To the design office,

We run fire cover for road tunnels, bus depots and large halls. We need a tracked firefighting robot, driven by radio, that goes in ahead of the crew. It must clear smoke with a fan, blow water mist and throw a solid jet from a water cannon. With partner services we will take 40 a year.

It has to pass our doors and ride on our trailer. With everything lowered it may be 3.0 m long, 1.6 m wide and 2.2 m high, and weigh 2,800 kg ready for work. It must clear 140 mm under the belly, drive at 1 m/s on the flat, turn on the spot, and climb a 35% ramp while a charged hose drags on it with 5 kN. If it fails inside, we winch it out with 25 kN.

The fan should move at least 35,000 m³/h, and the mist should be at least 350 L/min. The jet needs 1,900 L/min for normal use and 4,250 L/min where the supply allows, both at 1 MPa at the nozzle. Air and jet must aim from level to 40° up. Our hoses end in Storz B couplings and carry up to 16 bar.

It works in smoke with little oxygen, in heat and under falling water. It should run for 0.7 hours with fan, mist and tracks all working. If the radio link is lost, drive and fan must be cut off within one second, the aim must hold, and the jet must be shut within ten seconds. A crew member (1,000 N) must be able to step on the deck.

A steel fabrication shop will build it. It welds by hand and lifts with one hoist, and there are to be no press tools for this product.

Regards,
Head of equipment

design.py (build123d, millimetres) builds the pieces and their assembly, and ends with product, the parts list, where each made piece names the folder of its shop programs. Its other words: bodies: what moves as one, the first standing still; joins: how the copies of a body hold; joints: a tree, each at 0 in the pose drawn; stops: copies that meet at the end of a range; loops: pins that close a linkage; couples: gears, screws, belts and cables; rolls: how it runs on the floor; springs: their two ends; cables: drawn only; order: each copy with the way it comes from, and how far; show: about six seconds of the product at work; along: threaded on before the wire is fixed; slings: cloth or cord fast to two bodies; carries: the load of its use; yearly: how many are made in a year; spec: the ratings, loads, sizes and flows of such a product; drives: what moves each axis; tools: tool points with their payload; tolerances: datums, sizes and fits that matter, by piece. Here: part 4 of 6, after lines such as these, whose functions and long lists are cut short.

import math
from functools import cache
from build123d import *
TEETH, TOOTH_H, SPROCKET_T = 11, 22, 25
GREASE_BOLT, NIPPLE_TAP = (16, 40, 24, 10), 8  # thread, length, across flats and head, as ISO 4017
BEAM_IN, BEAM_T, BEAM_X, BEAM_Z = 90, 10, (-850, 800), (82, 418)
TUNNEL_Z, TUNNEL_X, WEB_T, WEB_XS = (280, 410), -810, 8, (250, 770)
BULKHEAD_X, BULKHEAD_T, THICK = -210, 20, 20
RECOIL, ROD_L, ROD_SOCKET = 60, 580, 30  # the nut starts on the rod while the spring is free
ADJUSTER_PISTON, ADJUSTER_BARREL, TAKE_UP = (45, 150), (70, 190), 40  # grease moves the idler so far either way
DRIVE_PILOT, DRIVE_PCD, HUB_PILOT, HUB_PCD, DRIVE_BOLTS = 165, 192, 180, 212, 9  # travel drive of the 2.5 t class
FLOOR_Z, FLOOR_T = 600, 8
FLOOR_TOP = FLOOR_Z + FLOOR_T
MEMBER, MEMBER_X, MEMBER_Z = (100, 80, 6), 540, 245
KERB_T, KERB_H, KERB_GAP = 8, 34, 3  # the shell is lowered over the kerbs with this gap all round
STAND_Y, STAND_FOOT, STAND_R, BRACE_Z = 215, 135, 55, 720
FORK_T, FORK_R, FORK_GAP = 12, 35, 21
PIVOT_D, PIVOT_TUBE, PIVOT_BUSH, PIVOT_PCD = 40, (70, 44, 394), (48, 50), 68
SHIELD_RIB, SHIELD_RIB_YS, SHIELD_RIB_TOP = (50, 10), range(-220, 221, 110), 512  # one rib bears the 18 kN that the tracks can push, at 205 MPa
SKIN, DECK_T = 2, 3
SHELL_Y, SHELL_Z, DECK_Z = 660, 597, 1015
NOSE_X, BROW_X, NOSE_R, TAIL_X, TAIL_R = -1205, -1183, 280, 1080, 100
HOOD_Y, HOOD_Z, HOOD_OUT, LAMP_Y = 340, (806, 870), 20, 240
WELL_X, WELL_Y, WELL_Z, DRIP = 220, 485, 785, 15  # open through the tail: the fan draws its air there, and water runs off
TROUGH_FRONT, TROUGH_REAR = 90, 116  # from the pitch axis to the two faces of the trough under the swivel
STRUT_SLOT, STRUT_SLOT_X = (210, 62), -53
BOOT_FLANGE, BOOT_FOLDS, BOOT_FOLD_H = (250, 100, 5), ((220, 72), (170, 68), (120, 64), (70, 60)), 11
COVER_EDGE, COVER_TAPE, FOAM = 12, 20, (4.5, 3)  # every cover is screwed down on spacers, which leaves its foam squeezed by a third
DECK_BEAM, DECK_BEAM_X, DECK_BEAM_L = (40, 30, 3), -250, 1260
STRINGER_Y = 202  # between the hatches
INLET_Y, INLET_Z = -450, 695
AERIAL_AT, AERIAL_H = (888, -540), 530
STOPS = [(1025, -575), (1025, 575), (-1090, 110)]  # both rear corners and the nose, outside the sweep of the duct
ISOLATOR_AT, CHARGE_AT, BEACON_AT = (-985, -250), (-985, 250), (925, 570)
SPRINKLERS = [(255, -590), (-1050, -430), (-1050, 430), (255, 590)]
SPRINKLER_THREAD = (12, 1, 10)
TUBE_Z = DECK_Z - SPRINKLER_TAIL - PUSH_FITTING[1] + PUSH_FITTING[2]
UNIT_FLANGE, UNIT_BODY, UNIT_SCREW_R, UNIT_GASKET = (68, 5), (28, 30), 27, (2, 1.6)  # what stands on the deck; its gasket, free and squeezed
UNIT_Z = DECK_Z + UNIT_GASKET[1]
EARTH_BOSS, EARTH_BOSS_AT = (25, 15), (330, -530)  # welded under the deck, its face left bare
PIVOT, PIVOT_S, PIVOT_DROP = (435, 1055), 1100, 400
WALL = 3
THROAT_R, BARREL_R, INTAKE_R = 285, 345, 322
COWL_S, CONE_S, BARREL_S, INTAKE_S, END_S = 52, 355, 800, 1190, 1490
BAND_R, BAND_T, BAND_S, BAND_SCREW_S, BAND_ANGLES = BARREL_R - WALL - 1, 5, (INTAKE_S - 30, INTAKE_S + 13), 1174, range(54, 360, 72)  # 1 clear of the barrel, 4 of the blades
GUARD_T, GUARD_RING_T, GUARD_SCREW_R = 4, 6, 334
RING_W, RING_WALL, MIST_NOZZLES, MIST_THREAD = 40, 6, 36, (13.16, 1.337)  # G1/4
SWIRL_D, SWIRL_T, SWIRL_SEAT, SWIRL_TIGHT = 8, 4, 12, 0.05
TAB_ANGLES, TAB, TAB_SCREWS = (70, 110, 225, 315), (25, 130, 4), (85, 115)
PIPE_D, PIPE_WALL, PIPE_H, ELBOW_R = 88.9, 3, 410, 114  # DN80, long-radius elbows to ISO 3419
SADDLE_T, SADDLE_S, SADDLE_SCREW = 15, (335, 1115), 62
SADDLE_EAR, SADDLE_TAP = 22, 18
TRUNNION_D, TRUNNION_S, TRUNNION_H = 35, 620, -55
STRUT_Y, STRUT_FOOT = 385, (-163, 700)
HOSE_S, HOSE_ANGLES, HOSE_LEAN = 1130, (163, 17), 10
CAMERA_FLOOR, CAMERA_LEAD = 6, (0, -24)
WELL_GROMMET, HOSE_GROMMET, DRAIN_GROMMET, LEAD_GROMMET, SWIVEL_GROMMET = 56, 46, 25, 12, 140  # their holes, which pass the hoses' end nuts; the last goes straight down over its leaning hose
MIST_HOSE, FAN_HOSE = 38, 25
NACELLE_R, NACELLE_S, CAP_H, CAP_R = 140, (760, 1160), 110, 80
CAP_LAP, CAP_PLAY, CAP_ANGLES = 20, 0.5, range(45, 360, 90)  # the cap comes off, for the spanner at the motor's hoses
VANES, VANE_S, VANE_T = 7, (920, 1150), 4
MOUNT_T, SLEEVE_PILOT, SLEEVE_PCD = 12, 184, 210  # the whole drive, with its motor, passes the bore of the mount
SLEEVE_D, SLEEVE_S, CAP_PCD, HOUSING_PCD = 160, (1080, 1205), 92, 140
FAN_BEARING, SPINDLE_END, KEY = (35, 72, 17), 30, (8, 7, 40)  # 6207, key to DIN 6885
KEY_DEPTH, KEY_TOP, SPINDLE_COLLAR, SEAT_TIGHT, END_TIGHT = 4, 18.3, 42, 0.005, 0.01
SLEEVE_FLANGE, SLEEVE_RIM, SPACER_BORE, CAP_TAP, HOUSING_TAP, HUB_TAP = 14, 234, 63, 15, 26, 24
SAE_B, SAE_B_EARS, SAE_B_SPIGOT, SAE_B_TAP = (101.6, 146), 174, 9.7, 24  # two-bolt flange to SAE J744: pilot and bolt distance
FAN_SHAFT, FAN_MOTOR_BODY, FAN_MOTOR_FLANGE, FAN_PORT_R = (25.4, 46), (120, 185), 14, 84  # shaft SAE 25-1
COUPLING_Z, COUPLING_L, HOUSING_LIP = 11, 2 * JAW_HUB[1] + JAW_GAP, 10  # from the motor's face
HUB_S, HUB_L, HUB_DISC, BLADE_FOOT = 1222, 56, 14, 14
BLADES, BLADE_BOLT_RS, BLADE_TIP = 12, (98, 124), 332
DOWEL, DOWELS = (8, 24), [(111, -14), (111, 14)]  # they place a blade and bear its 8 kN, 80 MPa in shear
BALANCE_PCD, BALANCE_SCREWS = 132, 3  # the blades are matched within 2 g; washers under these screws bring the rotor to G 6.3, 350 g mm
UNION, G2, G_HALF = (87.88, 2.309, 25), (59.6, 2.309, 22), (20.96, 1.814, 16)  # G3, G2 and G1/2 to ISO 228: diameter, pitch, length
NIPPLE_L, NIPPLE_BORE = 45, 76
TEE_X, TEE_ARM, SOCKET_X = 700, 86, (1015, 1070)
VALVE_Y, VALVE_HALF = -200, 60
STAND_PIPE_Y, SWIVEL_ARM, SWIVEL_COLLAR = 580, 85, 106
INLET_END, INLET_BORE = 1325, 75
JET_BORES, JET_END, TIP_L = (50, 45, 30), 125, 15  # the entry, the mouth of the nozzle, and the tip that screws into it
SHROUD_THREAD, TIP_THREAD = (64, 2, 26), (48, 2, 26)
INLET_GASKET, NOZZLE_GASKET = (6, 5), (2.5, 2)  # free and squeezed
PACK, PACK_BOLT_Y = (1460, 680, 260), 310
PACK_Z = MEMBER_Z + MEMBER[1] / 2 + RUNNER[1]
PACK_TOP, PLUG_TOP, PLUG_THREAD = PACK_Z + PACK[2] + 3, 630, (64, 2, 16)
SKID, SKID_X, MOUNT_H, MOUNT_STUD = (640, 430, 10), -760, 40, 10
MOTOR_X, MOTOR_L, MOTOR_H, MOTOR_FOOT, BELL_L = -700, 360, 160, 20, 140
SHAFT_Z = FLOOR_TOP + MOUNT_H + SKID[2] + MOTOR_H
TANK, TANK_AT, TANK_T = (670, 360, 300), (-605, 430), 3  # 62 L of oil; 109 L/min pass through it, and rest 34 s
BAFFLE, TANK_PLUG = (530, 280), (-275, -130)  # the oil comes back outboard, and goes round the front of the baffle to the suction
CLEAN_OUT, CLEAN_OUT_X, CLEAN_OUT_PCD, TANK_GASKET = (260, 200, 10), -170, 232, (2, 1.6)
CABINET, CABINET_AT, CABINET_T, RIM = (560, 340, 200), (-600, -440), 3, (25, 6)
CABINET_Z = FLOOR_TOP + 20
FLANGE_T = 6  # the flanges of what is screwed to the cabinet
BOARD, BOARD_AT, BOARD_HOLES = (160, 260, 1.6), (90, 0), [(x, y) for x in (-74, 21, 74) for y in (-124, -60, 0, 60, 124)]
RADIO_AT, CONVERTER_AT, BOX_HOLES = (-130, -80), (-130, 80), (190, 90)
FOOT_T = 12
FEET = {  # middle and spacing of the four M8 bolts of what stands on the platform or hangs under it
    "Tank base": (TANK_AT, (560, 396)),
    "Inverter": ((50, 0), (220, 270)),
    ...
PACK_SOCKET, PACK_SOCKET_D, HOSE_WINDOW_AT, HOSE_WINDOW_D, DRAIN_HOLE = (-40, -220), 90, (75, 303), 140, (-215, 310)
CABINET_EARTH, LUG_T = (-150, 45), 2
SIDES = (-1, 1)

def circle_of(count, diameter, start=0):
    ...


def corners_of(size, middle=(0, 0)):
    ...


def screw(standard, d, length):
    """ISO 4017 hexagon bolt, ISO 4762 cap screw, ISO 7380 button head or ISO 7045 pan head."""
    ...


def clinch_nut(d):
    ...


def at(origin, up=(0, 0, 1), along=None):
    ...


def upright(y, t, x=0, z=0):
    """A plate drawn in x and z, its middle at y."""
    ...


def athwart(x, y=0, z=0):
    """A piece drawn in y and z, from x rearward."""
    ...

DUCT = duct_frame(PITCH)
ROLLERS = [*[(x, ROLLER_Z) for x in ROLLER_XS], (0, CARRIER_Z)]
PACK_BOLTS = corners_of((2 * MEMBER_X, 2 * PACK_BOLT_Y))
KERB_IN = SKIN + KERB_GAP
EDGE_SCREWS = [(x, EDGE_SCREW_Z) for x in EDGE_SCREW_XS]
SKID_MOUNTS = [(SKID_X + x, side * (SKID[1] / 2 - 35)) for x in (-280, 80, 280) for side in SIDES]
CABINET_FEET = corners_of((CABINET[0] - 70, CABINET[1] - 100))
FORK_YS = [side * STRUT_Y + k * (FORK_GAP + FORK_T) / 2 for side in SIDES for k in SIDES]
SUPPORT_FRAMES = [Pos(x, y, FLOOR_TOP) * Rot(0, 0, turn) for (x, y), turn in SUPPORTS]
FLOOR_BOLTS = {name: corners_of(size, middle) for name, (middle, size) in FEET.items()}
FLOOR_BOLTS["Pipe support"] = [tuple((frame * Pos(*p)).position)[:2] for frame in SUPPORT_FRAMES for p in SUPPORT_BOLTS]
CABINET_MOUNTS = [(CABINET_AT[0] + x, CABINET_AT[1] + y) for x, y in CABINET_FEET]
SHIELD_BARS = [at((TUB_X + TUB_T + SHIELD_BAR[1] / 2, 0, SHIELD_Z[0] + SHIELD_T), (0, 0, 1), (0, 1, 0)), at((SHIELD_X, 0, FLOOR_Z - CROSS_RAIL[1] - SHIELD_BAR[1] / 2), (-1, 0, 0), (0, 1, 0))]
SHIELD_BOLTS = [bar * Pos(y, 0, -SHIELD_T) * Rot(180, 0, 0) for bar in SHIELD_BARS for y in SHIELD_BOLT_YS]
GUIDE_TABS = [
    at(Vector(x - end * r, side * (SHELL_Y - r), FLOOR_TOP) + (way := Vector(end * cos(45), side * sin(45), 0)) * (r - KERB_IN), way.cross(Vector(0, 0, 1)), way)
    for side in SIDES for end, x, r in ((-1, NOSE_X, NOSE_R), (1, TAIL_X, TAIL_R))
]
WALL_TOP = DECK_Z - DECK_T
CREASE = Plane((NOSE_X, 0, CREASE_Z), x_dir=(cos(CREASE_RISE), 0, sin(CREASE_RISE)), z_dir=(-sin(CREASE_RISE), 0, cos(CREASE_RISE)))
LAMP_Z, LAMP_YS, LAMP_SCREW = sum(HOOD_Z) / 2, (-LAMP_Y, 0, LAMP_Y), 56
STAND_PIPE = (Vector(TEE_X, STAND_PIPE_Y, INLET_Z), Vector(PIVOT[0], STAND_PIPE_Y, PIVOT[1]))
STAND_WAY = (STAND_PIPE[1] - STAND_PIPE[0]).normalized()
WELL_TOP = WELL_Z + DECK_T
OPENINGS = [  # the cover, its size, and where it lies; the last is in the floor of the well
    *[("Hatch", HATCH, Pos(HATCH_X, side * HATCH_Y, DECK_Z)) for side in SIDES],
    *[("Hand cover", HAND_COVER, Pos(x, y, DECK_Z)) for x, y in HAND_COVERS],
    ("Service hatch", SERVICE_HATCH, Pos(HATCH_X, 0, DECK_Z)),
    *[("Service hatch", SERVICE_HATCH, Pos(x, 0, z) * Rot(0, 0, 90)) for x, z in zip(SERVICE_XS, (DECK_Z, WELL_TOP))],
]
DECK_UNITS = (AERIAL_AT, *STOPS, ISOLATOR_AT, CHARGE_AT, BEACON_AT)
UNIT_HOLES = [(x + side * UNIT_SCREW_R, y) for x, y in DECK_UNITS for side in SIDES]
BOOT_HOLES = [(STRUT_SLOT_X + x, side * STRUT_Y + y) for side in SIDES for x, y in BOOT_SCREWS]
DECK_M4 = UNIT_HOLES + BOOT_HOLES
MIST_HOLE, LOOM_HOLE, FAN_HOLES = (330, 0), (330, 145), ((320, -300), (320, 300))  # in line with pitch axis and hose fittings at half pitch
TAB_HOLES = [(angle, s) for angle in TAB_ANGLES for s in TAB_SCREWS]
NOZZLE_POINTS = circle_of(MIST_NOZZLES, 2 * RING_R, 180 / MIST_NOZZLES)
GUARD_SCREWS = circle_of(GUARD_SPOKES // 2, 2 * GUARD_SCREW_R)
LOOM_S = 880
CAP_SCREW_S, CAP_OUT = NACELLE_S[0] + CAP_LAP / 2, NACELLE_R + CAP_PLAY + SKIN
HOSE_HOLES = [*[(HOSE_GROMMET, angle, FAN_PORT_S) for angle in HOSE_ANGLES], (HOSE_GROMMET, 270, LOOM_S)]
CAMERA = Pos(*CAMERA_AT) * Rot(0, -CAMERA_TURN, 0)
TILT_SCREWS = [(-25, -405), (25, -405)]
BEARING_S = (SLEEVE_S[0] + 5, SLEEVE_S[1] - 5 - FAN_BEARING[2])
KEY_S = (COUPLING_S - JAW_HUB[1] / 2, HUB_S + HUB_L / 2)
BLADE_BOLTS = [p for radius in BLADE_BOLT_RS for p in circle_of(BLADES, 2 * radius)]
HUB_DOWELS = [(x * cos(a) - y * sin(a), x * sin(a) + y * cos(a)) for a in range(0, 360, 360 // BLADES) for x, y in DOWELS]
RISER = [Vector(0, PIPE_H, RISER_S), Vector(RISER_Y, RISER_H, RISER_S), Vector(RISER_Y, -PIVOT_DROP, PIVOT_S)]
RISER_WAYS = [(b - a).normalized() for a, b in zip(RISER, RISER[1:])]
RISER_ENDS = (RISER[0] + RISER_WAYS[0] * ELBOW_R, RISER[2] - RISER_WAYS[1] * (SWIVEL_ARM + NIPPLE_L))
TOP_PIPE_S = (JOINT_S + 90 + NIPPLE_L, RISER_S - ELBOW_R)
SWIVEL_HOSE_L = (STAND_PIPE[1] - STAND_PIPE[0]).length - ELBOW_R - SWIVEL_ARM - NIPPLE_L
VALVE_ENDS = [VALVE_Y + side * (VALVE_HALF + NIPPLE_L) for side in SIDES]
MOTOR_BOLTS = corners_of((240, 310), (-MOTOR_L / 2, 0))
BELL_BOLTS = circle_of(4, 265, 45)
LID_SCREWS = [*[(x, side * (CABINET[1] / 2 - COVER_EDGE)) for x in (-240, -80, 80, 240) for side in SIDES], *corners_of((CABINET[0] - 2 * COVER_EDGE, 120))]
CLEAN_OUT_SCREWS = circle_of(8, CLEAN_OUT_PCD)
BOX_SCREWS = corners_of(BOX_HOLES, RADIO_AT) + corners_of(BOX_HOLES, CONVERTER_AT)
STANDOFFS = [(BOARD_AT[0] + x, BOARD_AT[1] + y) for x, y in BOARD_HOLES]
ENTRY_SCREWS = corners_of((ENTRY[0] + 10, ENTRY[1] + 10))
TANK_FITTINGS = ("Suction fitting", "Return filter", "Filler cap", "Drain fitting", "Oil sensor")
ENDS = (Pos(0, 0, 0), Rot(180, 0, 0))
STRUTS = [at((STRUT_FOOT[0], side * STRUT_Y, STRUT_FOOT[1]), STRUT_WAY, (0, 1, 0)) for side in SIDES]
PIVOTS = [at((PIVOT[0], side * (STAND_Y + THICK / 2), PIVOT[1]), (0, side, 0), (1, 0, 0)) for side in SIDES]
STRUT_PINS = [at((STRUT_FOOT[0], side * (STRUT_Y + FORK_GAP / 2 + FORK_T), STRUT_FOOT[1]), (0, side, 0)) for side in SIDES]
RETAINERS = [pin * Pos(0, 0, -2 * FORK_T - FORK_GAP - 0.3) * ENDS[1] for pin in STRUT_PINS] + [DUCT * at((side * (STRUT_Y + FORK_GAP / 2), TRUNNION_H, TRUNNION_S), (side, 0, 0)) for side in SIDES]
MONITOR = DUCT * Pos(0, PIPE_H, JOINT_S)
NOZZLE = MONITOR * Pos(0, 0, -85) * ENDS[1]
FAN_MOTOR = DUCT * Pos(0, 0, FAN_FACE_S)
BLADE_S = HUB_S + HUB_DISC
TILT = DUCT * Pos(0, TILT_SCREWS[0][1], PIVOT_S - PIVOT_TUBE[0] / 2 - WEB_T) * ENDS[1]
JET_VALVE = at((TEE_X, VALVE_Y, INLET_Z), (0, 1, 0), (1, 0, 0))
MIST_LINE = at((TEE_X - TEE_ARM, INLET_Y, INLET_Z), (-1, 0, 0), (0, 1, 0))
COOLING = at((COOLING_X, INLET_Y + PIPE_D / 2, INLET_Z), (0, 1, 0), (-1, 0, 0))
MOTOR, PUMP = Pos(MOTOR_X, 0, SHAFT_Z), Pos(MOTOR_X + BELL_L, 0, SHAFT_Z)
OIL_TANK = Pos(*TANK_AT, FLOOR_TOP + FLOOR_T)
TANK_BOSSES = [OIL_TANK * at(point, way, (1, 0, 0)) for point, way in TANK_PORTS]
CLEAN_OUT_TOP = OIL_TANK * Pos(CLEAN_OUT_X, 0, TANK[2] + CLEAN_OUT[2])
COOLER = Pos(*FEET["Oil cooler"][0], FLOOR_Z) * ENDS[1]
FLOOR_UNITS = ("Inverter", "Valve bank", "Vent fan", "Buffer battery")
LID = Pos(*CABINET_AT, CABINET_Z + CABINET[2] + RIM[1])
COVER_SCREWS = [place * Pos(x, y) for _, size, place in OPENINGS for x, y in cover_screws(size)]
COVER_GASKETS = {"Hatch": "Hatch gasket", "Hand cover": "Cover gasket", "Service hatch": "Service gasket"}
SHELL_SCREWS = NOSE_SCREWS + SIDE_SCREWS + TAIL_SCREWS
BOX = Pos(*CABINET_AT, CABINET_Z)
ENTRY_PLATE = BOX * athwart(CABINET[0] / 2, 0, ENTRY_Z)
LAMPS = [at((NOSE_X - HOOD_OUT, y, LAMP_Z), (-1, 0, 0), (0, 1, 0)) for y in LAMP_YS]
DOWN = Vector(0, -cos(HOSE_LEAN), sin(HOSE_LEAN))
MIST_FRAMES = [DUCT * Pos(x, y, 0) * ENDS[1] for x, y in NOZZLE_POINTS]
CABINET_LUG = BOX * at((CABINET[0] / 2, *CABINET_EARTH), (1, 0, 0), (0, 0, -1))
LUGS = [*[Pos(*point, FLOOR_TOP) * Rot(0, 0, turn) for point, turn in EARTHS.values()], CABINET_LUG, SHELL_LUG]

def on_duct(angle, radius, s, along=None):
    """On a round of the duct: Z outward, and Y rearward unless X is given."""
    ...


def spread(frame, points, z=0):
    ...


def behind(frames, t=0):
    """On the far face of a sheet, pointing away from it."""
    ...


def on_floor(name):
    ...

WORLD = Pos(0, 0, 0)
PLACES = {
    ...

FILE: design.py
    "Shield bar": SHIELD_BARS,
    "Cooler shield": [WORLD],
    "Shield rib": [upright(y, SHIELD_RIB[1]) for y in SHIELD_RIB_YS],
    "Shield bolt": SHIELD_BOLTS,
    "Platform": [Pos(0, 0, FLOOR_Z)],
    "Nose kerb": [WORLD],
    "Tail kerb": [WORLD],
    "Side kerb": [upright(side * (SHELL_Y - KERB_IN - KERB_T / 2), KERB_T) for side in SIDES],
    "Guide tab": GUIDE_TABS,
    "Edge rail": [upright(side * (SHELL_Y - KERB_IN - SKIN - KERB_T / 2), KERB_T) for side in SIDES],
    "Edge strip": [upright(side * (SHELL_Y - KERB_IN - SKIN / 2), SKIN) for side in SIDES],
    "Edge screw": [at((x, side * (SHELL_Y - KERB_IN), z), (0, side, 0)) for side in SIDES for x, z in EDGE_SCREWS],
    "Pivot stand": [upright(side * STAND_Y, THICK, *PIVOT) for side in SIDES],
    "Stand brace": [upright(0, 2 * STAND_Y - THICK, PIVOT[0], BRACE_Z)],
    "Strut fork": [upright(y, FORK_T, *STRUT_FOOT) for y in FORK_YS],
    "Pivot pin": PIVOTS,
    "Pivot screw": [p for pivot in PIVOTS for p in spread(pivot, circle_of(4, PIVOT_PCD, 45), 10)],
    "Strut barrel": STRUTS,
    "Strut rod": STRUTS,
    "Strut pin": STRUT_PINS,
    "Retainer": RETAINERS,
    "Retainer screw": [p * Pos(0, 0, 4) for p in RETAINERS],
    # Shell
    "Nose": [WORLD],
    "Ledge": [Location(CREASE)],
    "Brow": [WORLD],
    "Side wall": [upright(side * (SHELL_Y - SKIN / 2), SKIN) for side in SIDES],
    "Tail": [WORLD],
    "Deck": [Pos(0, 0, WALL_TOP)],
    "Deck beam": [upright(0, DECK_BEAM_L, DECK_BEAM_X, WALL_TOP - DECK_BEAM[1] / 2)],
    "Deck stringer": [athwart(BROW_X + SKIN, side * STRINGER_Y, WALL_TOP - DECK_BEAM[1] / 2) for side in SIDES],
    "Well": [WORLD],
    "Left well side": [upright(SKIN / 2 - WELL_Y, SKIN)],
    "Right well side": [upright(WELL_Y - SKIN / 2, SKIN)],
    "Swivel trough": [WORLD],
    "Stand seal": [Pos(PIVOT[0], side * STAND_Y, WELL_TOP) for side in SIDES],
    "Strut boot": [Pos(STRUT_SLOT_X, side * STRUT_Y, DECK_Z) for side in SIDES],
    "Left lower panel": [upright(-SHELL_Y, 0)],
    "Left upper panel": [upright(-SHELL_Y, 0)],
    "Right lower panel": [at((0, SHELL_Y, 0), (0, 1, 0), (-1, 0, 0))],
    "Right upper panel": [at((0, SHELL_Y, 0), (0, 1, 0), (-1, 0, 0))],
    "Lamp hood": [WORLD],
    "Hood end": [upright(side * (HOOD_Y + SKIN / 2), SKIN) for side in SIDES],
    "Bumper": [WORLD],
    "Bumper end": [upright(side * (HOOD_Y + SKIN / 2), SKIN) for side in SIDES],
    "Shell screw": [at(point, way) for point, way in SHELL_SCREWS],
    "Shell shim": [at(point - way * KERB_IN, way, Vector(0, 0, 1).cross(way)) for point, way in SHELL_SCREWS],
    **{cover: [place * Pos(0, 0, FOAM[1]) for name, _, place in OPENINGS if name == cover] for cover in COVER_GASKETS},
    **{gasket: [place for name, _, place in OPENINGS if name == cover] for cover, gasket in COVER_GASKETS.items()},
    "Hatch screw": [place * Pos(0, 0, FOAM[1] + DECK_T) for place in COVER_SCREWS],
    "Hatch nut": [place * Pos(0, 0, -DECK_T) for place in COVER_SCREWS],
    "Headlamp": LAMPS[::2],
    "Front camera": LAMPS[1:2],
    "Aerial": spread(WORLD, [AERIAL_AT], UNIT_Z),
    "Stop button": spread(WORLD, STOPS, UNIT_Z),
    "Isolator": spread(WORLD, [ISOLATOR_AT], UNIT_Z),
    "Charge socket": spread(WORLD, [CHARGE_AT], UNIT_Z),
    "Beacon": spread(WORLD, [BEACON_AT], UNIT_Z),
    "Fitting screw": [lamp * Pos(side * LAMP_SCREW, 0, 4) for lamp in LAMPS for side in SIDES] + spread(WORLD, BOOT_HOLES, DECK_Z + BOOT_FLANGE[2]),
    "Unit gasket": spread(WORLD, DECK_UNITS, (DECK_Z + UNIT_Z - UNIT_GASKET[0]) / 2),
    "Unit screw": spread(WORLD, UNIT_HOLES, UNIT_Z + UNIT_FLANGE[1]),
    "Earth boss": spread(WORLD, [EARTH_BOSS_AT], WALL_TOP - EARTH_BOSS[1]),
    "Lamp nut": behind([lamp * Pos(side * LAMP_SCREW, 0, 0) for lamp in LAMPS for side in SIDES], SKIN),
    "Deck nut": behind(spread(WORLD, DECK_M4, WALL_TOP)),
    "Sprinkler": spread(WORLD, SPRINKLERS, DECK_Z),
    "Sprinkler nut": behind(spread(WORLD, SPRINKLERS, WALL_TOP)),
    "Sprinkler tee": [Pos(x, y, TUBE_Z) * Rot(0, 0, turn) for (x, y), turn in zip(SPRINKLERS, (0, 90, 90))],
    "Sprinkler elbow": spread(WORLD, SPRINKLERS[-1:], TUBE_Z),
    # Duct
    **{name: [DUCT] for name in ("Cowl", "Throat", "Cone", "Barrel", "Intake", "Intake band", "Mist ring", "Feed elbow", "Nacelle", "Bearing sleeve", "Spindle", "Riser")},
    "Cowl ring": [DUCT * Pos(0, 0, s) for s in (COWL_S, CONE_S - WALL)],
    "Band screw": [on_duct(angle, BARREL_R, BAND_SCREW_S) for angle in BAND_ANGLES],
    "Guard ring": [DUCT * Pos(0, 0, END_S)],
    "Guard": [DUCT * Pos(0, 0, END_S + GUARD_RING_T)],
    "Guard screw": spread(DUCT, GUARD_SCREWS, END_S + GUARD_RING_T + GUARD_T),
    "Trunnion bar": [DUCT * athwart(0, TRUNNION_H, TRUNNION_S)],
    "Cradle rib": [DUCT * Pos(0, 0, PIVOT_S + s) for s in (-PIVOT_TUBE[0] / 2 - WEB_T, PIVOT_TUBE[0] / 2)],
    "Pivot tube": [upright(0, 0, *PIVOT)],
    "Pivot bush": [at((PIVOT[0], side * PIVOT_TUBE[2] / 2, PIVOT[1]), (0, side, 0)) for side in SIDES],
    "Pivot shim": behind(PIVOTS, THICK),
    "Inclinometer": [TILT],
    "Inclinometer screw": [TILT * Pos(x, 0, 5) for x, _ in TILT_SCREWS],
    "Saddle strap": [DUCT * Pos(0, 0, s + SADDLE_T / 2) for s in SADDLE_S],
    "Saddle": [DUCT * Pos(0, 0, s) for s in SADDLE_S],
    "Saddle cap": [DUCT * Pos(0, PIPE_H, s) for s in SADDLE_S],
    "Saddle screw": [DUCT * at((side * SADDLE_SCREW, PIPE_H + SADDLE_EAR, s + SADDLE_T / 2), (0, 1, 0)) for s in SADDLE_S for side in SIDES],
    "Spine": [DUCT * at((VANE_T / 2, 0, 0), (-1, 0, 0), (0, 0, 1))],
    "Ring tab": [on_duct(angle, BARREL_R, 0) for angle in TAB_ANGLES],
    "Tab screw": [on_duct(angle, BARREL_R + TAB[2], s) for angle, s in TAB_HOLES],
    "Tab nut": behind([on_duct(angle, BARREL_R, s) for angle, s in TAB_HOLES], WALL),
    "Mist nozzle": MIST_FRAMES,
    "Swirl disc": [frame * Pos(0, 0, SWIRL_SEAT - SWIRL_T) for frame in MIST_FRAMES],
    "Hose fitting": [on_duct(angle, BARREL_R, HOSE_S, DOWN) for angle in HOSE_ANGLES],
    "Camera bracket": [DUCT * CAMERA * Pos(0, 0, -VANE_T)],
    "Camera housing": [DUCT * CAMERA],
    "Rear camera": [DUCT * CAMERA],
    "Camera screw": [DUCT * CAMERA * Pos(0, 0, -VANE_T) * ENDS[1]],
    # Fan
    "Nacelle cap": [DUCT * Pos(0, 0, NACELLE_S[0] + CAP_LAP - CAP_H)],
    "Nacelle screw": [on_duct(angle, CAP_OUT, CAP_SCREW_S) for angle in CAP_ANGLES],
    "Nacelle nut": behind([on_duct(angle, NACELLE_R, CAP_SCREW_S) for angle in CAP_ANGLES], WALL),
    "Vane": [DUCT * Rot(0, 0, 90 + 360 * k / VANES) * upright(0, VANE_T, (BARREL_R - WALL + NACELLE_R) / 2, sum(VANE_S) / 2) for k in range(VANES)],
    "Fan mount": [DUCT * Pos(0, 0, NACELLE_S[1])],
    "Sleeve screw": spread(DUCT, circle_of(6, SLEEVE_PCD), NACELLE_S[1] + MOUNT_T + SLEEVE_FLANGE),
    "Bearing inner ring": [DUCT * Pos(0, 0, s) for s in BEARING_S],
    "Bearing outer ring": [DUCT * Pos(0, 0, s) for s in BEARING_S],
    "Bearing spacer": [DUCT * Pos(0, 0, BEARING_S[0] + FAN_BEARING[2])],
    "Bearing cap": [DUCT * Pos(0, 0, SLEEVE_S[1])],
    "Cap screw": spread(DUCT, circle_of(4, CAP_PCD, 45), SLEEVE_S[1] + 8),
    "Coupling housing": [FAN_MOTOR],
    "Housing screw": [p * ENDS[1] for p in spread(FAN_MOTOR, circle_of(4, HOUSING_PCD, 45))],
    "Fan coupling": [FAN_MOTOR * Pos(0, 0, COUPLING_Z)],
    "Fan motor": [FAN_MOTOR],
    "Fan motor shaft": [FAN_MOTOR],
    "Fan motor screw": [FAN_MOTOR * Pos(0, side * SAE_B[1] / 2, -FAN_MOTOR_FLANGE) * ENDS[1] for side in SIDES],
    "Key": [DUCT * at((SPINDLE_END / 2 - KEY_DEPTH, 0, s), (1, 0, 0), (0, 0, 1)) for s in KEY_S],
    "Fan hub": [DUCT * Pos(0, 0, HUB_S)],
    "Blade": [DUCT * Pos(0, 0, BLADE_S) * Rot(0, 0, 360 * k / BLADES) for k in range(BLADES)],
    "Blade ring": [DUCT * Pos(0, 0, BLADE_S + BLADE_FOOT)],
    "Blade screw": spread(DUCT, BLADE_BOLTS, BLADE_S + BLADE_FOOT + 5),
    "Blade dowel": spread(DUCT, HUB_DOWELS, BLADE_S - DOWEL[1] / 2),
    "Balance washer": spread(DUCT, circle_of(BALANCE_SCREWS, BALANCE_PCD), BLADE_S),
    "Balance screw": spread(DUCT, circle_of(BALANCE_SCREWS, BALANCE_PCD), BLADE_S + 1.6),
    "Hub washer": [DUCT * Pos(0, 0, HUB_S + HUB_L)],
    "Hub screw": [DUCT * Pos(0, 0, HUB_S + HUB_L + 6)],
    # Water
    "Storz coupling": [athwart(INLET_END, INLET_Y, INLET_Z)],
    "Hose inlet": [athwart(SOCKET_X[1], INLET_Y, INLET_Z)],
    "Inlet gasket": [athwart(SOCKET_X[1] - UNION[2] - sum(INLET_GASKET) / 2, INLET_Y, INLET_Z)],
    "Inlet socket": [athwart(SOCKET_X[0], INLET_Y, INLET_Z)],
    "Inlet pipe": [athwart(TEE_X + TEE_ARM, INLET_Y, INLET_Z)],
    "Cooling nipple": [COOLING],
    "Cooling valve": [COOLING * Pos(0, 0, 24)],
    "Tee": [Pos(TEE_X, INLET_Y, INLET_Z)],
    "Mist reducer": [MIST_LINE],
    "Strainer": [MIST_LINE * Pos(0, 0, 30)],
    "Mist valve": [MIST_LINE * Pos(0, 0, 170)],
    "Booster pump": on_floor("Booster pump"),
    "Valve pipe": [at((TEE_X, INLET_Y + TEE_ARM, INLET_Z), (0, 1, 0))],
    "Jet valve": [JET_VALVE],
    "Jet valve ball": [JET_VALVE],
    "Cross pipe": [at((TEE_X, VALVE_ENDS[1], INLET_Z), (0, 1, 0))],
    "Swivel hose": [at(STAND_PIPE[0] + STAND_WAY * (ELBOW_R + NIPPLE_L), STAND_WAY)],
    "Elbow": [at(STAND_PIPE[0] - Vector(0, ELBOW_R, 0), (0, 1, 0), STAND_WAY), DUCT * at((0, PIPE_H, TOP_PIPE_S[1]), (0, 0, 1), RISER_WAYS[0])],
    "Pipe nipple": [
        *[at((TEE_X, y, INLET_Z), (0, -side, 0)) for y, side in zip(VALVE_ENDS, SIDES)],
        at(STAND_PIPE[0] + STAND_WAY * ELBOW_R, STAND_WAY),
        DUCT * at(RISER_ENDS[1], RISER_WAYS[1]),
        DUCT * Pos(0, PIPE_H, TOP_PIPE_S[0]) * ENDS[1],
    ],
    "Pipe support": SUPPORT_FRAMES,
    "Swivel body": [at(STAND_PIPE[1], (0, -1, 0), -STAND_WAY)],
    "Swivel spigot": [DUCT * at(RISER[2], (1, 0, 0), -RISER_WAYS[1])],
    "Top pipe": [DUCT * Pos(0, PIPE_H, TOP_PIPE_S[0])],
    "Pipe collar": [DUCT * Pos(0, PIPE_H, TOP_PIPE_S[0] + 4)],
    "Monitor joint": [MONITOR],
    "Monitor ball": [MONITOR],
    "Nozzle gasket": [NOZZLE * Pos(0, 0, -G2[2] - sum(NOZZLE_GASKET) / 2)],
    "Jet nozzle": [NOZZLE],
    "Jet tip": [NOZZLE * Pos(0, 0, JET_END)],
    "Nozzle shroud": [NOZZLE * Pos(0, 0, 28)],
    # Power unit, hydraulics and electrics
    "Traction battery": [Pos(0, 0, PACK_Z)],
    "Pack plug": [Pos(*PACK_SOCKET, PACK_TOP)],
    "Battery bolt": [p * ENDS[1] for p in spread(WORLD, PACK_BOLTS, MEMBER_Z + MEMBER[1] / 2 - MEMBER[2])],
    "Motor mount": spread(WORLD, SKID_MOUNTS, FLOOR_TOP),
    "Motor skid": [Pos(SKID_X, 0, FLOOR_TOP + MOUNT_H)],
    "Skid bolt": spread(WORLD, SKID_MOUNTS, SHAFT_Z - MOTOR_H),
    "Main motor": [MOTOR],
    "Main motor shaft": [MOTOR],
    "Motor bolt": spread(MOTOR, MOTOR_BOLTS, MOTOR_FOOT - MOTOR_H),
    "Pump coupling": [MOTOR],
    "Bell housing": [MOTOR * athwart(0)],
    "Flange bolt": spread(MOTOR * athwart(0), BELL_BOLTS, 14) + [PUMP * athwart(15, side * SAE_B[1] / 2) for side in SIDES],
    "Tandem pump": [PUMP],
    "Pump shaft": [PUMP],
    **{name: on_floor(name) for name in ("Tank base", *FLOOR_UNITS)},
    "Oil cooler": [COOLER],
    "Cooler bolt": spread(COOLER, corners_of(FEET["Oil cooler"][1]), FOOT_T),
    "Tank shell": [OIL_TANK],
    "Tank end": [OIL_TANK * athwart(x) for x in (-TANK[0] / 2, TANK[0] / 2 - TANK_T)],
    "Tank boss": TANK_BOSSES,
    "Baffle": [OIL_TANK * upright(0, TANK_T, (TANK[0] - BAFFLE[0]) / 2 - TANK_T - 0.5, BAFFLE[1] / 2)],
    "Tank plug": behind(spread(OIL_TANK, [TANK_PLUG]), FLOOR_T),
    "Tank ring": [CLEAN_OUT_TOP * Pos(0, 0, -CLEAN_OUT[2])],
    "Tank gasket": [CLEAN_OUT_TOP * Pos(0, 0, (TANK_GASKET[1] - TANK_GASKET[0]) / 2)],
    "Tank cover": [CLEAN_OUT_TOP * Pos(0, 0, TANK_GASKET[1])],
    "Tank screw": spread(CLEAN_OUT_TOP, CLEAN_OUT_SCREWS, TANK_GASKET[1] + FLANGE_T),
    **{name: [boss * Pos(0, 0, G2[2])] for name, boss in zip(TANK_FITTINGS, TANK_BOSSES)},
    "Base bolt": spread(WORLD, FLOOR_BOLTS["Tank base"] + FLOOR_BOLTS["Pipe support"], FLOOR_TOP + FLOOR_T),
    "Unit bolt": spread(WORLD, [p for name in (*FLOOR_UNITS, "Booster pump") for p in FLOOR_BOLTS[name]], FLOOR_TOP + FOOT_T),
    "Cabinet mount": spread(WORLD, CABINET_MOUNTS, FLOOR_TOP),
    "Cabinet": [BOX],
    "Cabinet front": [BOX * athwart(-CABINET[0] / 2)],
    "Cabinet back": [BOX * athwart(CABINET[0] / 2 - CABINET_T)],
    "Cabinet rim": [LID * Pos(0, 0, -RIM[1])],
    "Cabinet screw": spread(BOX, CABINET_FEET, CABINET_T),
    "Cable entry": [ENTRY_PLATE],
    "Radio": spread(BOX, [RADIO_AT], CABINET_T),
    "Converter": spread(BOX, [CONVERTER_AT], CABINET_T),
    "Box screw": spread(BOX, BOX_SCREWS, CABINET_T + FLANGE_T) + spread(ENTRY_PLATE, ENTRY_SCREWS, FLANGE_T),
    "Cabinet nut": behind(spread(BOX, BOX_SCREWS)),
    "Entry nut": behind(spread(ENTRY_PLATE, ENTRY_SCREWS), CABINET_T),
    "Earth nut": behind([CABINET_LUG], CABINET_T),
    "Earth lug": LUGS,
    "Earth screw": [lug * Pos(0, 0, LUG_T) for lug in LUGS],
    "Standoff": spread(BOX, STANDOFFS),
    "Controller board": spread(BOX, [BOARD_AT], 12),
    "Board screw": spread(BOX, STANDOFFS, 12 + BOARD[2]),
    "Well grommet": spread(WORLD, [MIST_HOLE], WELL_TOP),
    "Loom grommet": spread(WORLD, [LOOM_HOLE], WELL_TOP),
    "Swivel grommet": [at(STAND_PIPE[1] - STAND_WAY * TROUGH_REAR, STAND_WAY)],
    "Hose grommet": [on_duct(angle, NACELLE_R, s) for _, angle, s in HOSE_HOLES] + [on_duct(270, BARREL_R, LOOM_S)] + spread(WORLD, FAN_HOLES, WELL_TOP),
    **{f"{name} grommet": spread(WORLD, [point], FLOOR_TOP) for name, point in (("Drain", DRAIN_HOLE), ("Pack", PACK_SOCKET), ("Window", HOSE_WINDOW_AT))},
    "Lead grommet": [DUCT * CAMERA * Pos(*CAMERA_LEAD, -VANE_T) * ENDS[1]],
    "Lid gasket": [LID],
    "Lid spacer": spread(LID, LID_SCREWS),
    "Cabinet lid": [LID * Pos(0, 0, FOAM[1])],
    "Lid screw": spread(LID, LID_SCREWS, FOAM[1] + CABINET_T),
}

SCREWS = {  # all but those of covers, board and earth lugs go in with medium thread locker
    "Axle bolt": ("ISO4017", 16, 40),
    "Adjuster bolt": ("ISO4017", 16, 45),
    "Drive bolt": ("ISO4762", 12, 30),
    "Sprocket bolt": ("ISO4762", 12, 45),
    "Beam bolt": ("ISO4017", 16, 30),
    "Skirt screw": ("ISO7380", 8, 35),
    "Door bolt": ("ISO4017", 8, 12),
    "Pivot screw": ("ISO4762", 8, 25),
    "Retainer screw": ("ISO7380", 8, 16),
    "Shell screw": ("ISO7380", 8, 12),
    "Edge screw": ("ISO7380", 6, 10),
    "Hatch screw": ("ISO7380", 6, 8),
    "Fitting screw": ("ISO7380", 4, 10),
    "Unit screw": ("ISO7380", 4, 12),
    "Band screw": ("ISO7380", 6, 10),
    "Guard screw": ("ISO7380", 6, 10),
    "Inclinometer screw": ("ISO4762", 5, 12),
    "Saddle screw": ("ISO4762", 8, 35),
    "Tab screw": ("ISO7380", 6, 12),
    "Camera screw": ("ISO4762", 8, 20),
    "Nacelle screw": ("ISO7380", 6, 10),
    "Sleeve screw": ("ISO4762", 10, 25),
    "Cap screw": ("ISO4762", 6, 20),
    "Housing screw": ("ISO4762", 8, 160),
    "Fan motor screw": ("ISO4762", 12, 35),
    "Blade screw": ("ISO4762", 8, 35),
    "Balance screw": ("ISO4017", 8, 12),
    "Hub screw": ("ISO4017", 10, 25),
    "Battery bolt": ("ISO4762", 12, 30),
    "Skid bolt": ("ISO4017", 8, 20),
    "Motor bolt": ("ISO4017", 10, 30),
    "Flange bolt": ("ISO4017", 12, 30),
    "Base bolt": ("ISO4017", 8, 16),
    "Unit bolt": ("ISO4017", 8, 20),
    "Cooler bolt": ("ISO4017", 8, 20),
    "Shield bolt": ("ISO4017", 12, 25),
    "Tank screw": ("ISO4017", 6, 16),
    "Cabinet screw": ("ISO4762", 8, 12),
    "Box screw": ("ISO4762", 5, 12),
    "Board screw": ("ISO7045", 3, 6),
    "Lid screw": ("ISO4762", 5, 12),
    "Earth screw": ("ISO4017", 6, 10),
}
CLINCH_NUTS = {  # thread, and the sheet that they are pressed into before it is welded
    "Deck nut": (4, "Deck"),
    "Lamp nut": (4, "Lamp hood"),
    "Tab nut": (6, "Cowl"),
    "Nacelle nut": (6, "Nacelle"),
    "Cabinet nut": (5, "Cabinet"),
    "Entry nut": (5, "Cabinet back"),
    "Earth nut": (6, "Cabinet back"),
}


def placed(name, shape=None):
    """All copies of a piece; a screw or a clinch nut needs no shape."""
    if shape is None:
        shape = screw(*SCREWS[name]) if name in SCREWS else clinch_nut(CLINCH_NUTS[name][0])
    return [place * shape for place in PLACES[name]]


# ======== The product

RED, BLACK, STEEL, ALUMINIUM, DARK = "#b81626 paint", "black paint", "stainless steel", "aluminium", "dark grey paint"
S355, S235, C45, INOX, ALLOY = "structural steel S355", "mild steel S235", "steel C45", "stainless steel 304", "aluminium 6061-T6"

MADE = {  # material and finish
    (S355, BLACK): [
        "Outer beam plate", "Inner beam plate", "Drive housing", "Beam floor", "Beam roof", "Rear roof", "Beam web", "Bulkhead", "Yoke arm", "Yoke plate", "Stop tube",
        "Tub", "Tub back", "Door frame", "Battery door", "Cross member", "Beam flange", "Rail", "Cross rail", "Outrigger", "Tow eye", "Platform",
        "Nose kerb", "Tail kerb", "Side kerb", "Guide tab", "Pivot stand", "Stand brace", "Strut fork", "Motor skid", "Runner", "Pack stop", "Edge rail",
        "Shield bar", "Cooler shield", "Shield rib",
    ],
    (S235, RED): [
        "Skirt", "Nose", "Ledge", "Brow", "Side wall", "Tail", "Deck", "Deck beam", "Well", "Left well side", "Right well side",
        "Left lower panel", "Left upper panel", "Right lower panel", "Right upper panel", "Lamp hood", "Hood end", "Hatch", "Hand cover",
        "Service hatch", "Deck stringer", "Swivel trough", "Bumper", "Bumper end", "Earth boss",
    ],
    (S235, BLACK): ["Skirt spacer", "Edge strip"],
    (S235, "blue paint"): ["Tank base", "Tank shell", "Tank end", "Tank boss", "Tank ring", "Tank cover"],
    (S235, "steel"): ["Baffle"],
    (S235, "light grey paint"): ["Cabinet", "Cabinet front", "Cabinet back", "Cabinet rim", "Cabinet lid"],
    (INOX, RED): [
        "Cowl", "Throat", "Cowl ring", "Cone", "Barrel", "Intake", "Intake band", "Guard ring", "Guard", "Trunnion bar", "Cradle rib", "Pivot tube",
        "Saddle strap", "Saddle", "Saddle cap", "Spine", "Mist ring", "Camera bracket", "Nacelle", "Nacelle cap", "Vane", "Fan mount", "Top pipe", "Riser", "Pipe nipple",
        "Inlet socket", "Inlet pipe", "Cooling nipple", "Mist reducer", "Valve pipe", "Cross pipe", "Pipe collar", "Pipe support",
    ],
    (INOX, STEEL): ["Ring tab", "Retainer", "Hub washer", "Pivot shim"],
    ("wear steel 450 HB", BLACK): ["Sprocket"],
    ("ductile iron", BLACK): ["Idler", "Roller"],
    (C45, "blackened steel"): ["Roller axle", "Idler axle"],
    (C45, "zinc steel"): ["Pivot pin", "Strut pin"],
    ("alloy steel 42CrMo4", "blackened steel"): ["Spindle", "Grease bolt"],
    ("spring steel", BLACK): ["Recoil spring"],
    ("phosphor bronze", "bronze"): ["Wheel bush", "Pivot bush"],
    ("brass C360", "brass"): ["Mist nozzle", "Swirl disc"],
    (ALLOY, ALUMINIUM): ["Bearing sleeve", "Bearing spacer", "Bearing cap", "Coupling housing", "Fan hub", "Blade ring", "Camera housing", "Hose inlet"],
    (ALLOY, "black anodised"): ["Jet nozzle", "Jet tip", "Nozzle shroud"],
    ("aluminium A356", ALUMINIUM): ["Blade"],
    ("rubber EPDM", "black rubber"): ["Stand seal", "Inlet gasket", "Nozzle gasket", "Unit gasket"],
    ("foam", "black rubber"): ["Lid gasket"],  # closed-cell EPDM
    ("FR4", "green plastic"): ["Controller board"],
}

TRAVEL_DRIVE = "hydraulic travel drive 2000 N m: piston motor, planetary gearbox 37:1, spring brake"
CYLINDER = "double-acting hydraulic cylinder 40/25 x 355, 200 bar, with load-holding valves"
ADJUSTER = "track adjuster: grease cylinder 45 x 80, 400 bar, with fill and relief valve"
MONITOR_JOINT = "monitor ball joint DN50 with G3 union and gasket, G2 socket, worm gear motor 24 V 40 W, angle sensor and limit switches"
JET_BALL_VALVE = "ball valve DN65 PN16 with G3 unions, gaskets and spring-return actuator 24 V 30 W with limit switches, shut without current"
MAIN_MOTOR = "permanent-magnet motor 320 V 55 kW 3000 rpm, totally enclosed IP66, fan-cooled, with thermistors"
TANDEM_PUMP = (
    "tandem axial piston pump, SAE B, 250 bar, one case and one suction: 45 cm3 closed loop with charge pump, flushing, relief and make-up valves,"
    " 28 cm3 load-sensing with LS port and power limiter, and a gear pump of 8 cm3 on its through drive"
)
FAN_DRIVE = "hydraulic piston motor 40 cm3, 250 bar, SAE B, keyed shaft 25.4, with speed pickup"
SWIVEL = "pipe swivel joint DN80 PN16, ball races and O-rings, two elbows with G3 unions and gaskets"
FAN_BALL_BEARING = "ball bearing 6207-2RS, 35 x 72 x 17"

FOAM_TAPE = f"self-adhesive closed-cell EPDM foam tape {COVER_TAPE} x {FOAM[0]}"

SPLIT_GROMMETS = {"Well": (WELL_GROMMET, f"a hose of {MIST_HOSE}"), "Loom": (WELL_GROMMET, "five leads"), "Hose": (HOSE_GROMMET, f"a hose of {FAN_HOSE}")}

GROMMETS = {"Lead": LEAD_GROMMET, "Drain": DRAIN_GROMMET, "Pack": PACK_SOCKET_D, "Window": HOSE_WINDOW_D, "Swivel": SWIVEL_GROMMET}

BOUGHT = {  # name in the trade, material, finish, grams
    "Track belt": ("endless rubber track belt 250 x 90 on steel cores", "rubber", "black rubber", 105000),
    "Drive motor": (TRAVEL_DRIVE, "steel", BLACK, 22000),
    "Drive hub": (TRAVEL_DRIVE, "steel", BLACK, 14000),
    **{name: ("screw plug DIN 908 M20x1.5", "steel", "zinc steel", 50) for name in ("Oil plug", "Tank plug")},
    "Adjuster barrel": (ADJUSTER, "steel", BLACK, 5200),
    "Adjuster piston": (ADJUSTER, "steel", "chrome", 1800),
    "Axle shim": ("laminated shim 17 x 30 x 2", "steel", "steel", 7.5),
    "Shell shim": ("slotted shim for M8, 16 x 36 x 2.9", "PA6", "black plastic", 1.5),
    "Strut boot": ("folding gaiter of EPDM-coated cloth, with rubber cuff for a tube of 50 and oblong flange", "rubber EPDM", "black rubber", 160),
    "Hatch gasket": (f"{FOAM_TAPE}, 2.1 m", "foam", "black rubber", 28),
    "Service gasket": (f"{FOAM_TAPE}, 2 m", "foam", "black rubber", 27),
    "Cover gasket": (f"{FOAM_TAPE}, 0.7 m", "foam", "black rubber", 9),
    "Wheel seal": ("cassette seal 30 x 47 x 10 for mud, with stainless running sleeve and three dirt lips, grease-purged", "rubber NBR", "black rubber", 35),
    "Grease nipple": ("grease nipple DIN 71412 A M6x1", "stainless steel 304", STEEL, 3),
    "Strut barrel": (CYLINDER, "steel", "silver paint", 6500),
    "Strut rod": (CYLINDER, "steel", "chrome", 2100),
    "Headlamp": ("LED headlamp 24 V 18 W", "aluminium", "white plastic", 300),
    "Front camera": ("infrared and video camera 24 V 6 W", "aluminium", "black plastic", 400),
    "Rear camera": ("rear camera with lamp 24 V 12 W", "aluminium", "black plastic", 550),
    "Aerial": ("rod aerial for control and video, IP67, with flange and potted lead", "aluminium", "light grey paint", 400),
    "Stop button": ("emergency stop button IP67, two break contacts, 24 V 6 A, with potted lead", "PA6", "red plastic", 120),
    "Isolator": ("two-pole battery isolator 24 V 100 A with fuses 25 and 20 A, IP67, with potted leads", "PA6", "black plastic", 180),
    "Charge socket": ("charge socket 400 V DC 32 A with cap, interlock and earth pin, IP67, with potted lead", "PA6", "black plastic", 160),
    "Beacon": ("beacon with sounder 24 V 5 W, IP67, with potted lead", "PC", "orange plastic", 200),
    "Sprinkler": ("deflector spray head M12x1 with plug-in stem 10", "brass", "brass", 35),
    "Sprinkler tee": ("push-in tee for tube 10, water 16 bar", "brass", "brass", 60),
    "Sprinkler elbow": ("push-in elbow for tube 10, water 16 bar", "brass", "brass", 45),
    "Feed elbow": ("weld elbow DN25 with hose tail", "stainless steel 304", RED, 500),
    "Hose fitting": ("weld bulkhead elbow 20S, 24 degree cone", "stainless steel 304", STEEL, 300),
    "Inclinometer": ("inclinometer, CAN, 24 V 1 W", "aluminium", "black plastic", 110),
    "Bearing inner ring": (FAN_BALL_BEARING, "steel", "steel", 110),
    "Bearing outer ring": (FAN_BALL_BEARING, "steel", "steel", 180),
    "Fan coupling": ("jaw coupling size 38, steel hubs, spider 98 Sh A 325 N m, bores 25.4 and 30 with keyways and set screws", "steel", "blackened steel", 2600),
    "Fan motor": (FAN_DRIVE, "cast iron", DARK, 10500),
    "Fan motor shaft": (FAN_DRIVE, "steel", "steel", 3500),
    "Key": ("parallel key DIN 6885 A 8 x 7 x 40", "steel", "steel", 17),
    "Storz coupling": ("Storz B fire hose coupling, G3 socket, with gaskets", "aluminium", ALUMINIUM, 900),
    "Cooling valve": ("solenoid water valve G1/2, 24 V 10 W", "brass", "brass", 600),
    "Tee": ("weld tee DN80, ISO 3419", "stainless steel 304", RED, 1500),
    "Elbow": ("weld elbow DN80 90 degrees, ISO 3419", "stainless steel 304", RED, 1150),
    "Strainer": ("Y strainer G2 PN16 with union", "stainless steel 304", STEEL, 2600),
    "Mist valve": ("solenoid water valve G2 with union, 24 V 18 W", "brass", "brass", 3000),
    "Booster pump": ("centrifugal booster pump 450 L/min with G2 union, pressure switch 15 bar in its outlet, and hydraulic motor for 23 L/min at 235 bar", "cast iron", "green paint", 24000),
    "Jet valve": (JET_BALL_VALVE, "stainless steel 304", STEEL, 9000),
    "Jet valve ball": (JET_BALL_VALVE, "stainless steel 304", "chrome", 1500),
    "Swivel body": (SWIVEL, "stainless steel 304", RED, 4500),
    "Swivel spigot": (SWIVEL, "stainless steel 304", RED, 2500),
    "Swivel hose": ("braided stainless hose DN80 PN16, G3 union with gasket and G3 nipple", "stainless steel 304", STEEL, 3200),
    "Monitor joint": (MONITOR_JOINT, "aluminium", BLACK, 3800),
    "Monitor ball": (MONITOR_JOINT, "aluminium", BLACK, 800),
    "Traction battery": ("LiFePO4 battery pack 320 V 140 Ah, IP67, with protection, thermistors, insulation monitor, fuses 250, 40 and 6 A, and contactors", "steel", DARK, 397000),
    "Pack plug": ("battery plug IP67, 400 V 250 A, with auxiliary pins, interlock and coupling ring M64x2", "PA6", "orange plastic", 700),
    "Buffer battery": ("sealed lead-acid battery 24 V 22 Ah in a case with fuse 50 A", "PP", "black plastic", 15000),
    "Motor mount": ("rubber mount 40 x 40, stud M8x10 and socket M8", "rubber", "black rubber", 110),
    "Cabinet mount": ("rubber mount 30 x 20, stud M8x10 and socket M8", "rubber", "black rubber", 45),
    "Main motor": (MAIN_MOTOR, "aluminium", "grey paint", 80000),
    "Main motor shaft": (MAIN_MOTOR, "steel", "steel", 28000),
    "Pump coupling": ("jaw coupling size 42, steel hubs, spider 98 Sh A 450 N m, bores 42 and 25 with keyways", "steel", "blackened steel", 4000),
    "Bell housing": ("bell housing 300 to SAE B", "aluminium", ALUMINIUM, 4500),
    "Tandem pump": (TANDEM_PUMP, "cast iron", DARK, 39000),
    "Pump shaft": (TANDEM_PUMP, "steel", "steel", 7000),
    "Suction fitting": ("hose tail DN50, G2, with O-ring", "steel", "zinc steel", 550),
    "Return filter": ("tank-top return filter 10 micron, G2, with O-ring and dip tube", "aluminium", ALUMINIUM, 1100),
    "Filler cap": ("filler cap G2 with breather and dipstick", "PA6", "black plastic", 120),
    "Drain fitting": ("collector for three drain hoses, G2, with O-ring and dip tube", "aluminium", ALUMINIUM, 400),
    "Oil sensor": ("oil level and temperature sensor G2, CAN, 24 V 1 W", "aluminium", ALUMINIUM, 450),
    "Tank gasket": ("flat gasket NBR 260 x 200 x 2, eight holes", "rubber NBR", "black rubber", 55),
    "Valve bank": ("proportional valve bank: three load-sensing sections with compensators and LS port, one open-centre section with its own inlet, relief valves, CAN actuators 24 V 17 W", "cast iron", DARK, 26000),
    "Oil cooler": ("oil cooler 18 kW at 50 K, 120 L/min, with bypass valve, thermostat and guarded IP68 fan 24 V 300 W", "aluminium", BLACK, 19000),
    "Vent fan": ("guarded axial fan 200 x 70, 1000 m3/h, IP68, 24 V 70 W", "aluminium", "black plastic", 2200),
    "Inverter": ("motor inverter 320 V 250 A, CAN, IP67, with outside fins and fan", "aluminium", ALUMINIUM, 11000),
    "Converter": ("DC converter 320 V to 24 V 1000 W", "aluminium", ALUMINIUM, 2800),
    "Radio": ("radio safety receiver with two force-guided stop relays, which open at the remote stop or after 0.5 s without link, and video transmitter, CAN, 24 V 15 W", "aluminium", "yellow plastic", 900),
    "Cable entry": ("cable entry plate with 24 clamping grommets", "PA6", "black plastic", 280),
    "Lid spacer": ("spacer ring 9 x 5.3 x 3", "stainless steel 304", STEEL, 1),
    "Earth lug": ("ring cable lug M6 for 16 mm2", "copper", "zinc steel", 6),
    **{f"{name} grommet": (f"push-in grommet for a hole of {d}", "rubber NBR", "black rubber", d // 4) for name, d in GROMMETS.items()},
    **{f"{name} grommet": (f"split sealing grommet for a hole of {d}, for {what}", "rubber NBR", "black rubber", d // 3) for name, (d, what) in SPLIT_GROMMETS.items()},
}


def thread(male, d, pitch, start, end):
    return {"male": male, "d": d, "pitch": pitch, "from": list(start), "to": list(end)}


def axial(male, size, start, end, points=((0, 0),)):
    return [thread(male, *size[:2], (x, y, start), (x, y, end)) for x, y in points]


THREADS = {
    "Adjuster piston": axial(False, (16, 2), 0, ROD_SOCKET),
    "Grease bolt": axial(True, (16, 2), -4, -GREASE_BOLT[1]),
    "Grease nipple": axial(True, (6, 1), 0, -5),
    "Adjuster barrel": axial(False, (20, 2.5), ADJUSTER_BARREL[1], ADJUSTER_BARREL[1] - ROD_SOCKET),
    "Drive motor": axial(False, (12, 1.75), -BEAM_IN, 24 - BEAM_IN, circle_of(DRIVE_BOLTS, DRIVE_PCD)),
    "Drive hub": axial(False, (12, 1.75), -SPROCKET_T / 2, -33, circle_of(DRIVE_BOLTS, HUB_PCD)) + axial(False, (20, 1.5), 80, 66),
    **{name: axial(True, (20, 1.5), 0, -12) for name in ("Oil plug", "Tank plug")},
    "Tank base": axial(False, (20, 1.5), 0, FLOOR_T, [TANK_PLUG]),
    "Sprinkler": axial(True, SPRINKLER_THREAD, 0, -SPRINKLER_THREAD[2]),
    "Mist ring": axial(False, MIST_THREAD, 0, RING_WALL, NOZZLE_POINTS),
    "Mist nozzle": axial(True, MIST_THREAD, -2, -10),
    "Rear camera": axial(False, (8, 1.25), 6, 22),
    "Storz coupling": axial(False, UNION, 0, UNION[2]),
    "Hose inlet": axial(True, UNION, -4, -UNION[2]) + axial(True, UNION, INLET_END - SOCKET_X[1] + 4, INLET_END - SOCKET_X[1] + UNION[2]),
    "Inlet socket": axial(False, UNION, SOCKET_X[1] - SOCKET_X[0], SOCKET_X[1] - SOCKET_X[0] - UNION[2]),
    "Pipe nipple": axial(True, UNION, NIPPLE_L - UNION[2] + 4, NIPPLE_L),
    "Swivel hose": axial(False, UNION, -UNION[2], 0) + axial(True, UNION, SWIVEL_HOSE_L - UNION[2] + 4, SWIVEL_HOSE_L),
    "Cooling nipple": axial(True, G_HALF, 28, 40),
    "Cooling valve": axial(False, G_HALF, 0, 16),
    "Mist reducer": axial(True, G2, 34, 30 + G2[2]),
    "Strainer": axial(False, G2, 0, G2[2]) + axial(True, G2, 140, 140 + G2[2]),
    "Mist valve": axial(False, G2, 0, G2[2]) + axial(True, G2, 90, 90 + G2[2]),
    "Booster pump": [thread(False, *G2[:2], (254, 0, INLET_Z - FLOOR_TOP), (254 - G2[2], 0, INLET_Z - FLOOR_TOP))],
    "Jet valve": [t for side in SIDES for t in axial(False, UNION, side * (VALVE_HALF + UNION[2]), side * VALVE_HALF)],
    **{name: [thread(False, *UNION[:2], (SWIVEL_ARM + UNION[2], 0, 0), (SWIVEL_ARM, 0, 0))] for name in ("Swivel body", "Swivel spigot")},
    "Monitor joint": axial(False, UNION, 90 + UNION[2], 90),
    "Monitor ball": axial(False, G2, -85, G2[2] + NOZZLE_GASKET[1] - 85),
    "Jet nozzle": axial(True, G2, -4, -G2[2]) + axial(True, SHROUD_THREAD, 32, 54) + axial(False, TIP_THREAD, JET_END, JET_END - TIP_THREAD[2] + 4),
    "Jet tip": axial(True, TIP_THREAD, -4, -TIP_THREAD[2]),
    "Nozzle shroud": axial(False, SHROUD_THREAD, 0, SHROUD_THREAD[2]),
    "Traction battery": axial(False, (12, 1.75), 0, 24, PACK_BOLTS) + axial(False, PLUG_THREAD, PACK[2] + 3, PACK[2] - PLUG_THREAD[2], [PACK_SOCKET]),
    "Pack plug": axial(True, PLUG_THREAD, 0, -PLUG_THREAD[2]),
    **{name: axial(True, (8, 1.25), 0, -MOUNT_STUD) + axial(False, (8, 1.25), top, top - 12) for name, top in (("Motor mount", MOUNT_H), ("Cabinet mount", CABINET_Z - FLOOR_TOP))},
    "Main motor": [thread(False, 12, 1.75, (0, y, z), (-18, y, z)) for y, z in BELL_BOLTS],
    "Bell housing": axial(False, (12, 1.75), BELL_L, BELL_L - 24, [(side * SAE_B[1] / 2, 0) for side in SIDES]),
    "Tank boss": axial(False, G2, G2[2], -5),
    **{name: axial(True, G2, 0, -G2[2]) for name in TANK_FITTINGS},
}

PIECES = {name: {"folder": name.lower().replace(" ", "_"), "material": material, "finish": finish} for (material, finish), names in MADE.items() for name in names}
PIECES |= {name: dict(zip(("bought", "material", "finish", "grams"), facts)) for name, facts in BOUGHT.items()}
PIECES |= {name: {"bought": f"{standard} M{d}x{length}"} for name, (standard, d, length) in SCREWS.items()}
PIECES |= {name: {"bought": f"CLINCH M{d}"} for name, (d, _) in CLINCH_NUTS.items()}
PIECES |= {"Sprinkler nut": {"bought": "ISO4035 M12x1"}, "Tension rod": {"bought": f"ROD M20x{ROD_L}"}, "Tension nut": {"bought": "ISO4032 M20"}, "Standoff": {"bought": "STANDOFF M3x12"}}
PIECES |= {"Hatch nut": {"bought": f"STANDOFF M6x{DECK_T + FOAM[1]}"}, "Blade dowel": {"bought": f"ISO2338 {DOWEL[0]}x{DOWEL[1]}"}, "Balance washer": {"bought": "ISO7089 M8"}}
for name, threads in THREADS.items():
    PIECES[name]["threads"] = threads
for name in ("Axle bolt", "Sprocket bolt", "Beam bolt", "Adjuster bolt", "Tension nut", "Tension rod", "Edge screw", "Shield bolt"):
    PIECES[name]["finish"] = "blackened steel"
for name in ("Shell screw", "Hatch screw", "Guard screw", "Tab screw", "Saddle screw", "Fitting screw", "Unit screw", "Retainer screw", "Nacelle screw"):
    PIECES[name]["finish"] = STEEL
for name in ("Skirt screw", "Band screw"):
    PIECES[name]["finish"] = "dark red paint"
for name in ("Tab nut", "Nacelle nut"):  # the kind that is made for stainless sheet
    PIECES[name] |= {"material": "hardened stainless steel A286", "finish": STEEL}


def every(*names):
    return [f"{name}-{k + 1}" for name in names for k in range(len(PLACES[name]))]


def half(k, *names):
    """The copies on the left (0) or the right (1)."""
    return [copy for name in names for copy in every(name)[k * len(PLACES[name]) // 2 : (k + 1) * len(PLACES[name]) // 2]]


def pair(k, *names):
    return [f"{name}-{2 * k + n}" for name in names for n in (1, 2)]


def joined(how, firsts, seconds):
    return [[a, b, how] for a in firsts for b in seconds]


def welded(firsts, seconds):
    return joined("weld", firsts, seconds)


def chain(*copies):
    return [[a, b, "weld"] for a, b in zip(copies, copies[1:])]


def way_of(place, own=(0, 0, 1)):
    return (place * Pos(*own)).position - place.position


def put(copies, travel, way=None, own=(0, 0, 1)):
    """Steps for copies that come along a way of the product, or each along its own axis."""
    steps = {}
    for copy in copies:
        name, _, number = copy.rpartition("-")
        steps.setdefault(tuple(round(v, 6) for v in way or way_of(PLACES[name][int(number) - 1], own)), []).append(copy)
    return [{"put": some, "from": list(w), "travel": travel} for w, some in steps.items()]


def one_by_one(copies, travel, way=None, own=(0, 0, 1)):
    return [step for copy in copies for step in put([copy], travel, way, own)]


def screw_in(copies):
    return put(copies, SCREWS[copies[0].rpartition("-")[0]][2] + 2)


def first(*copies):
    return [{"put": list(copies)}]


def group(name, steps, way, travel):
    return [{"group": name, "steps": steps}, {"put": [f"@{name}"], "from": list(way), "travel": travel}]


HANDS = ("left", "right")
UP, BELOW, FRONT, REAR, LEFT, RIGHT = (0, 0, 1), (0, 0, -1), (-1, 0, 0), (1, 0, 0), (0, -1, 0), (0, 1, 0)
AFT, ALOFT = way_of(DUCT), way_of(DUCT, (0, 1, 0))
WHEEL_NAMES = [f"{hand} roller {k + 1}" for hand in HANDS for k in range(len(ROLLERS))] + [f"{hand} idler" for hand in HANDS]
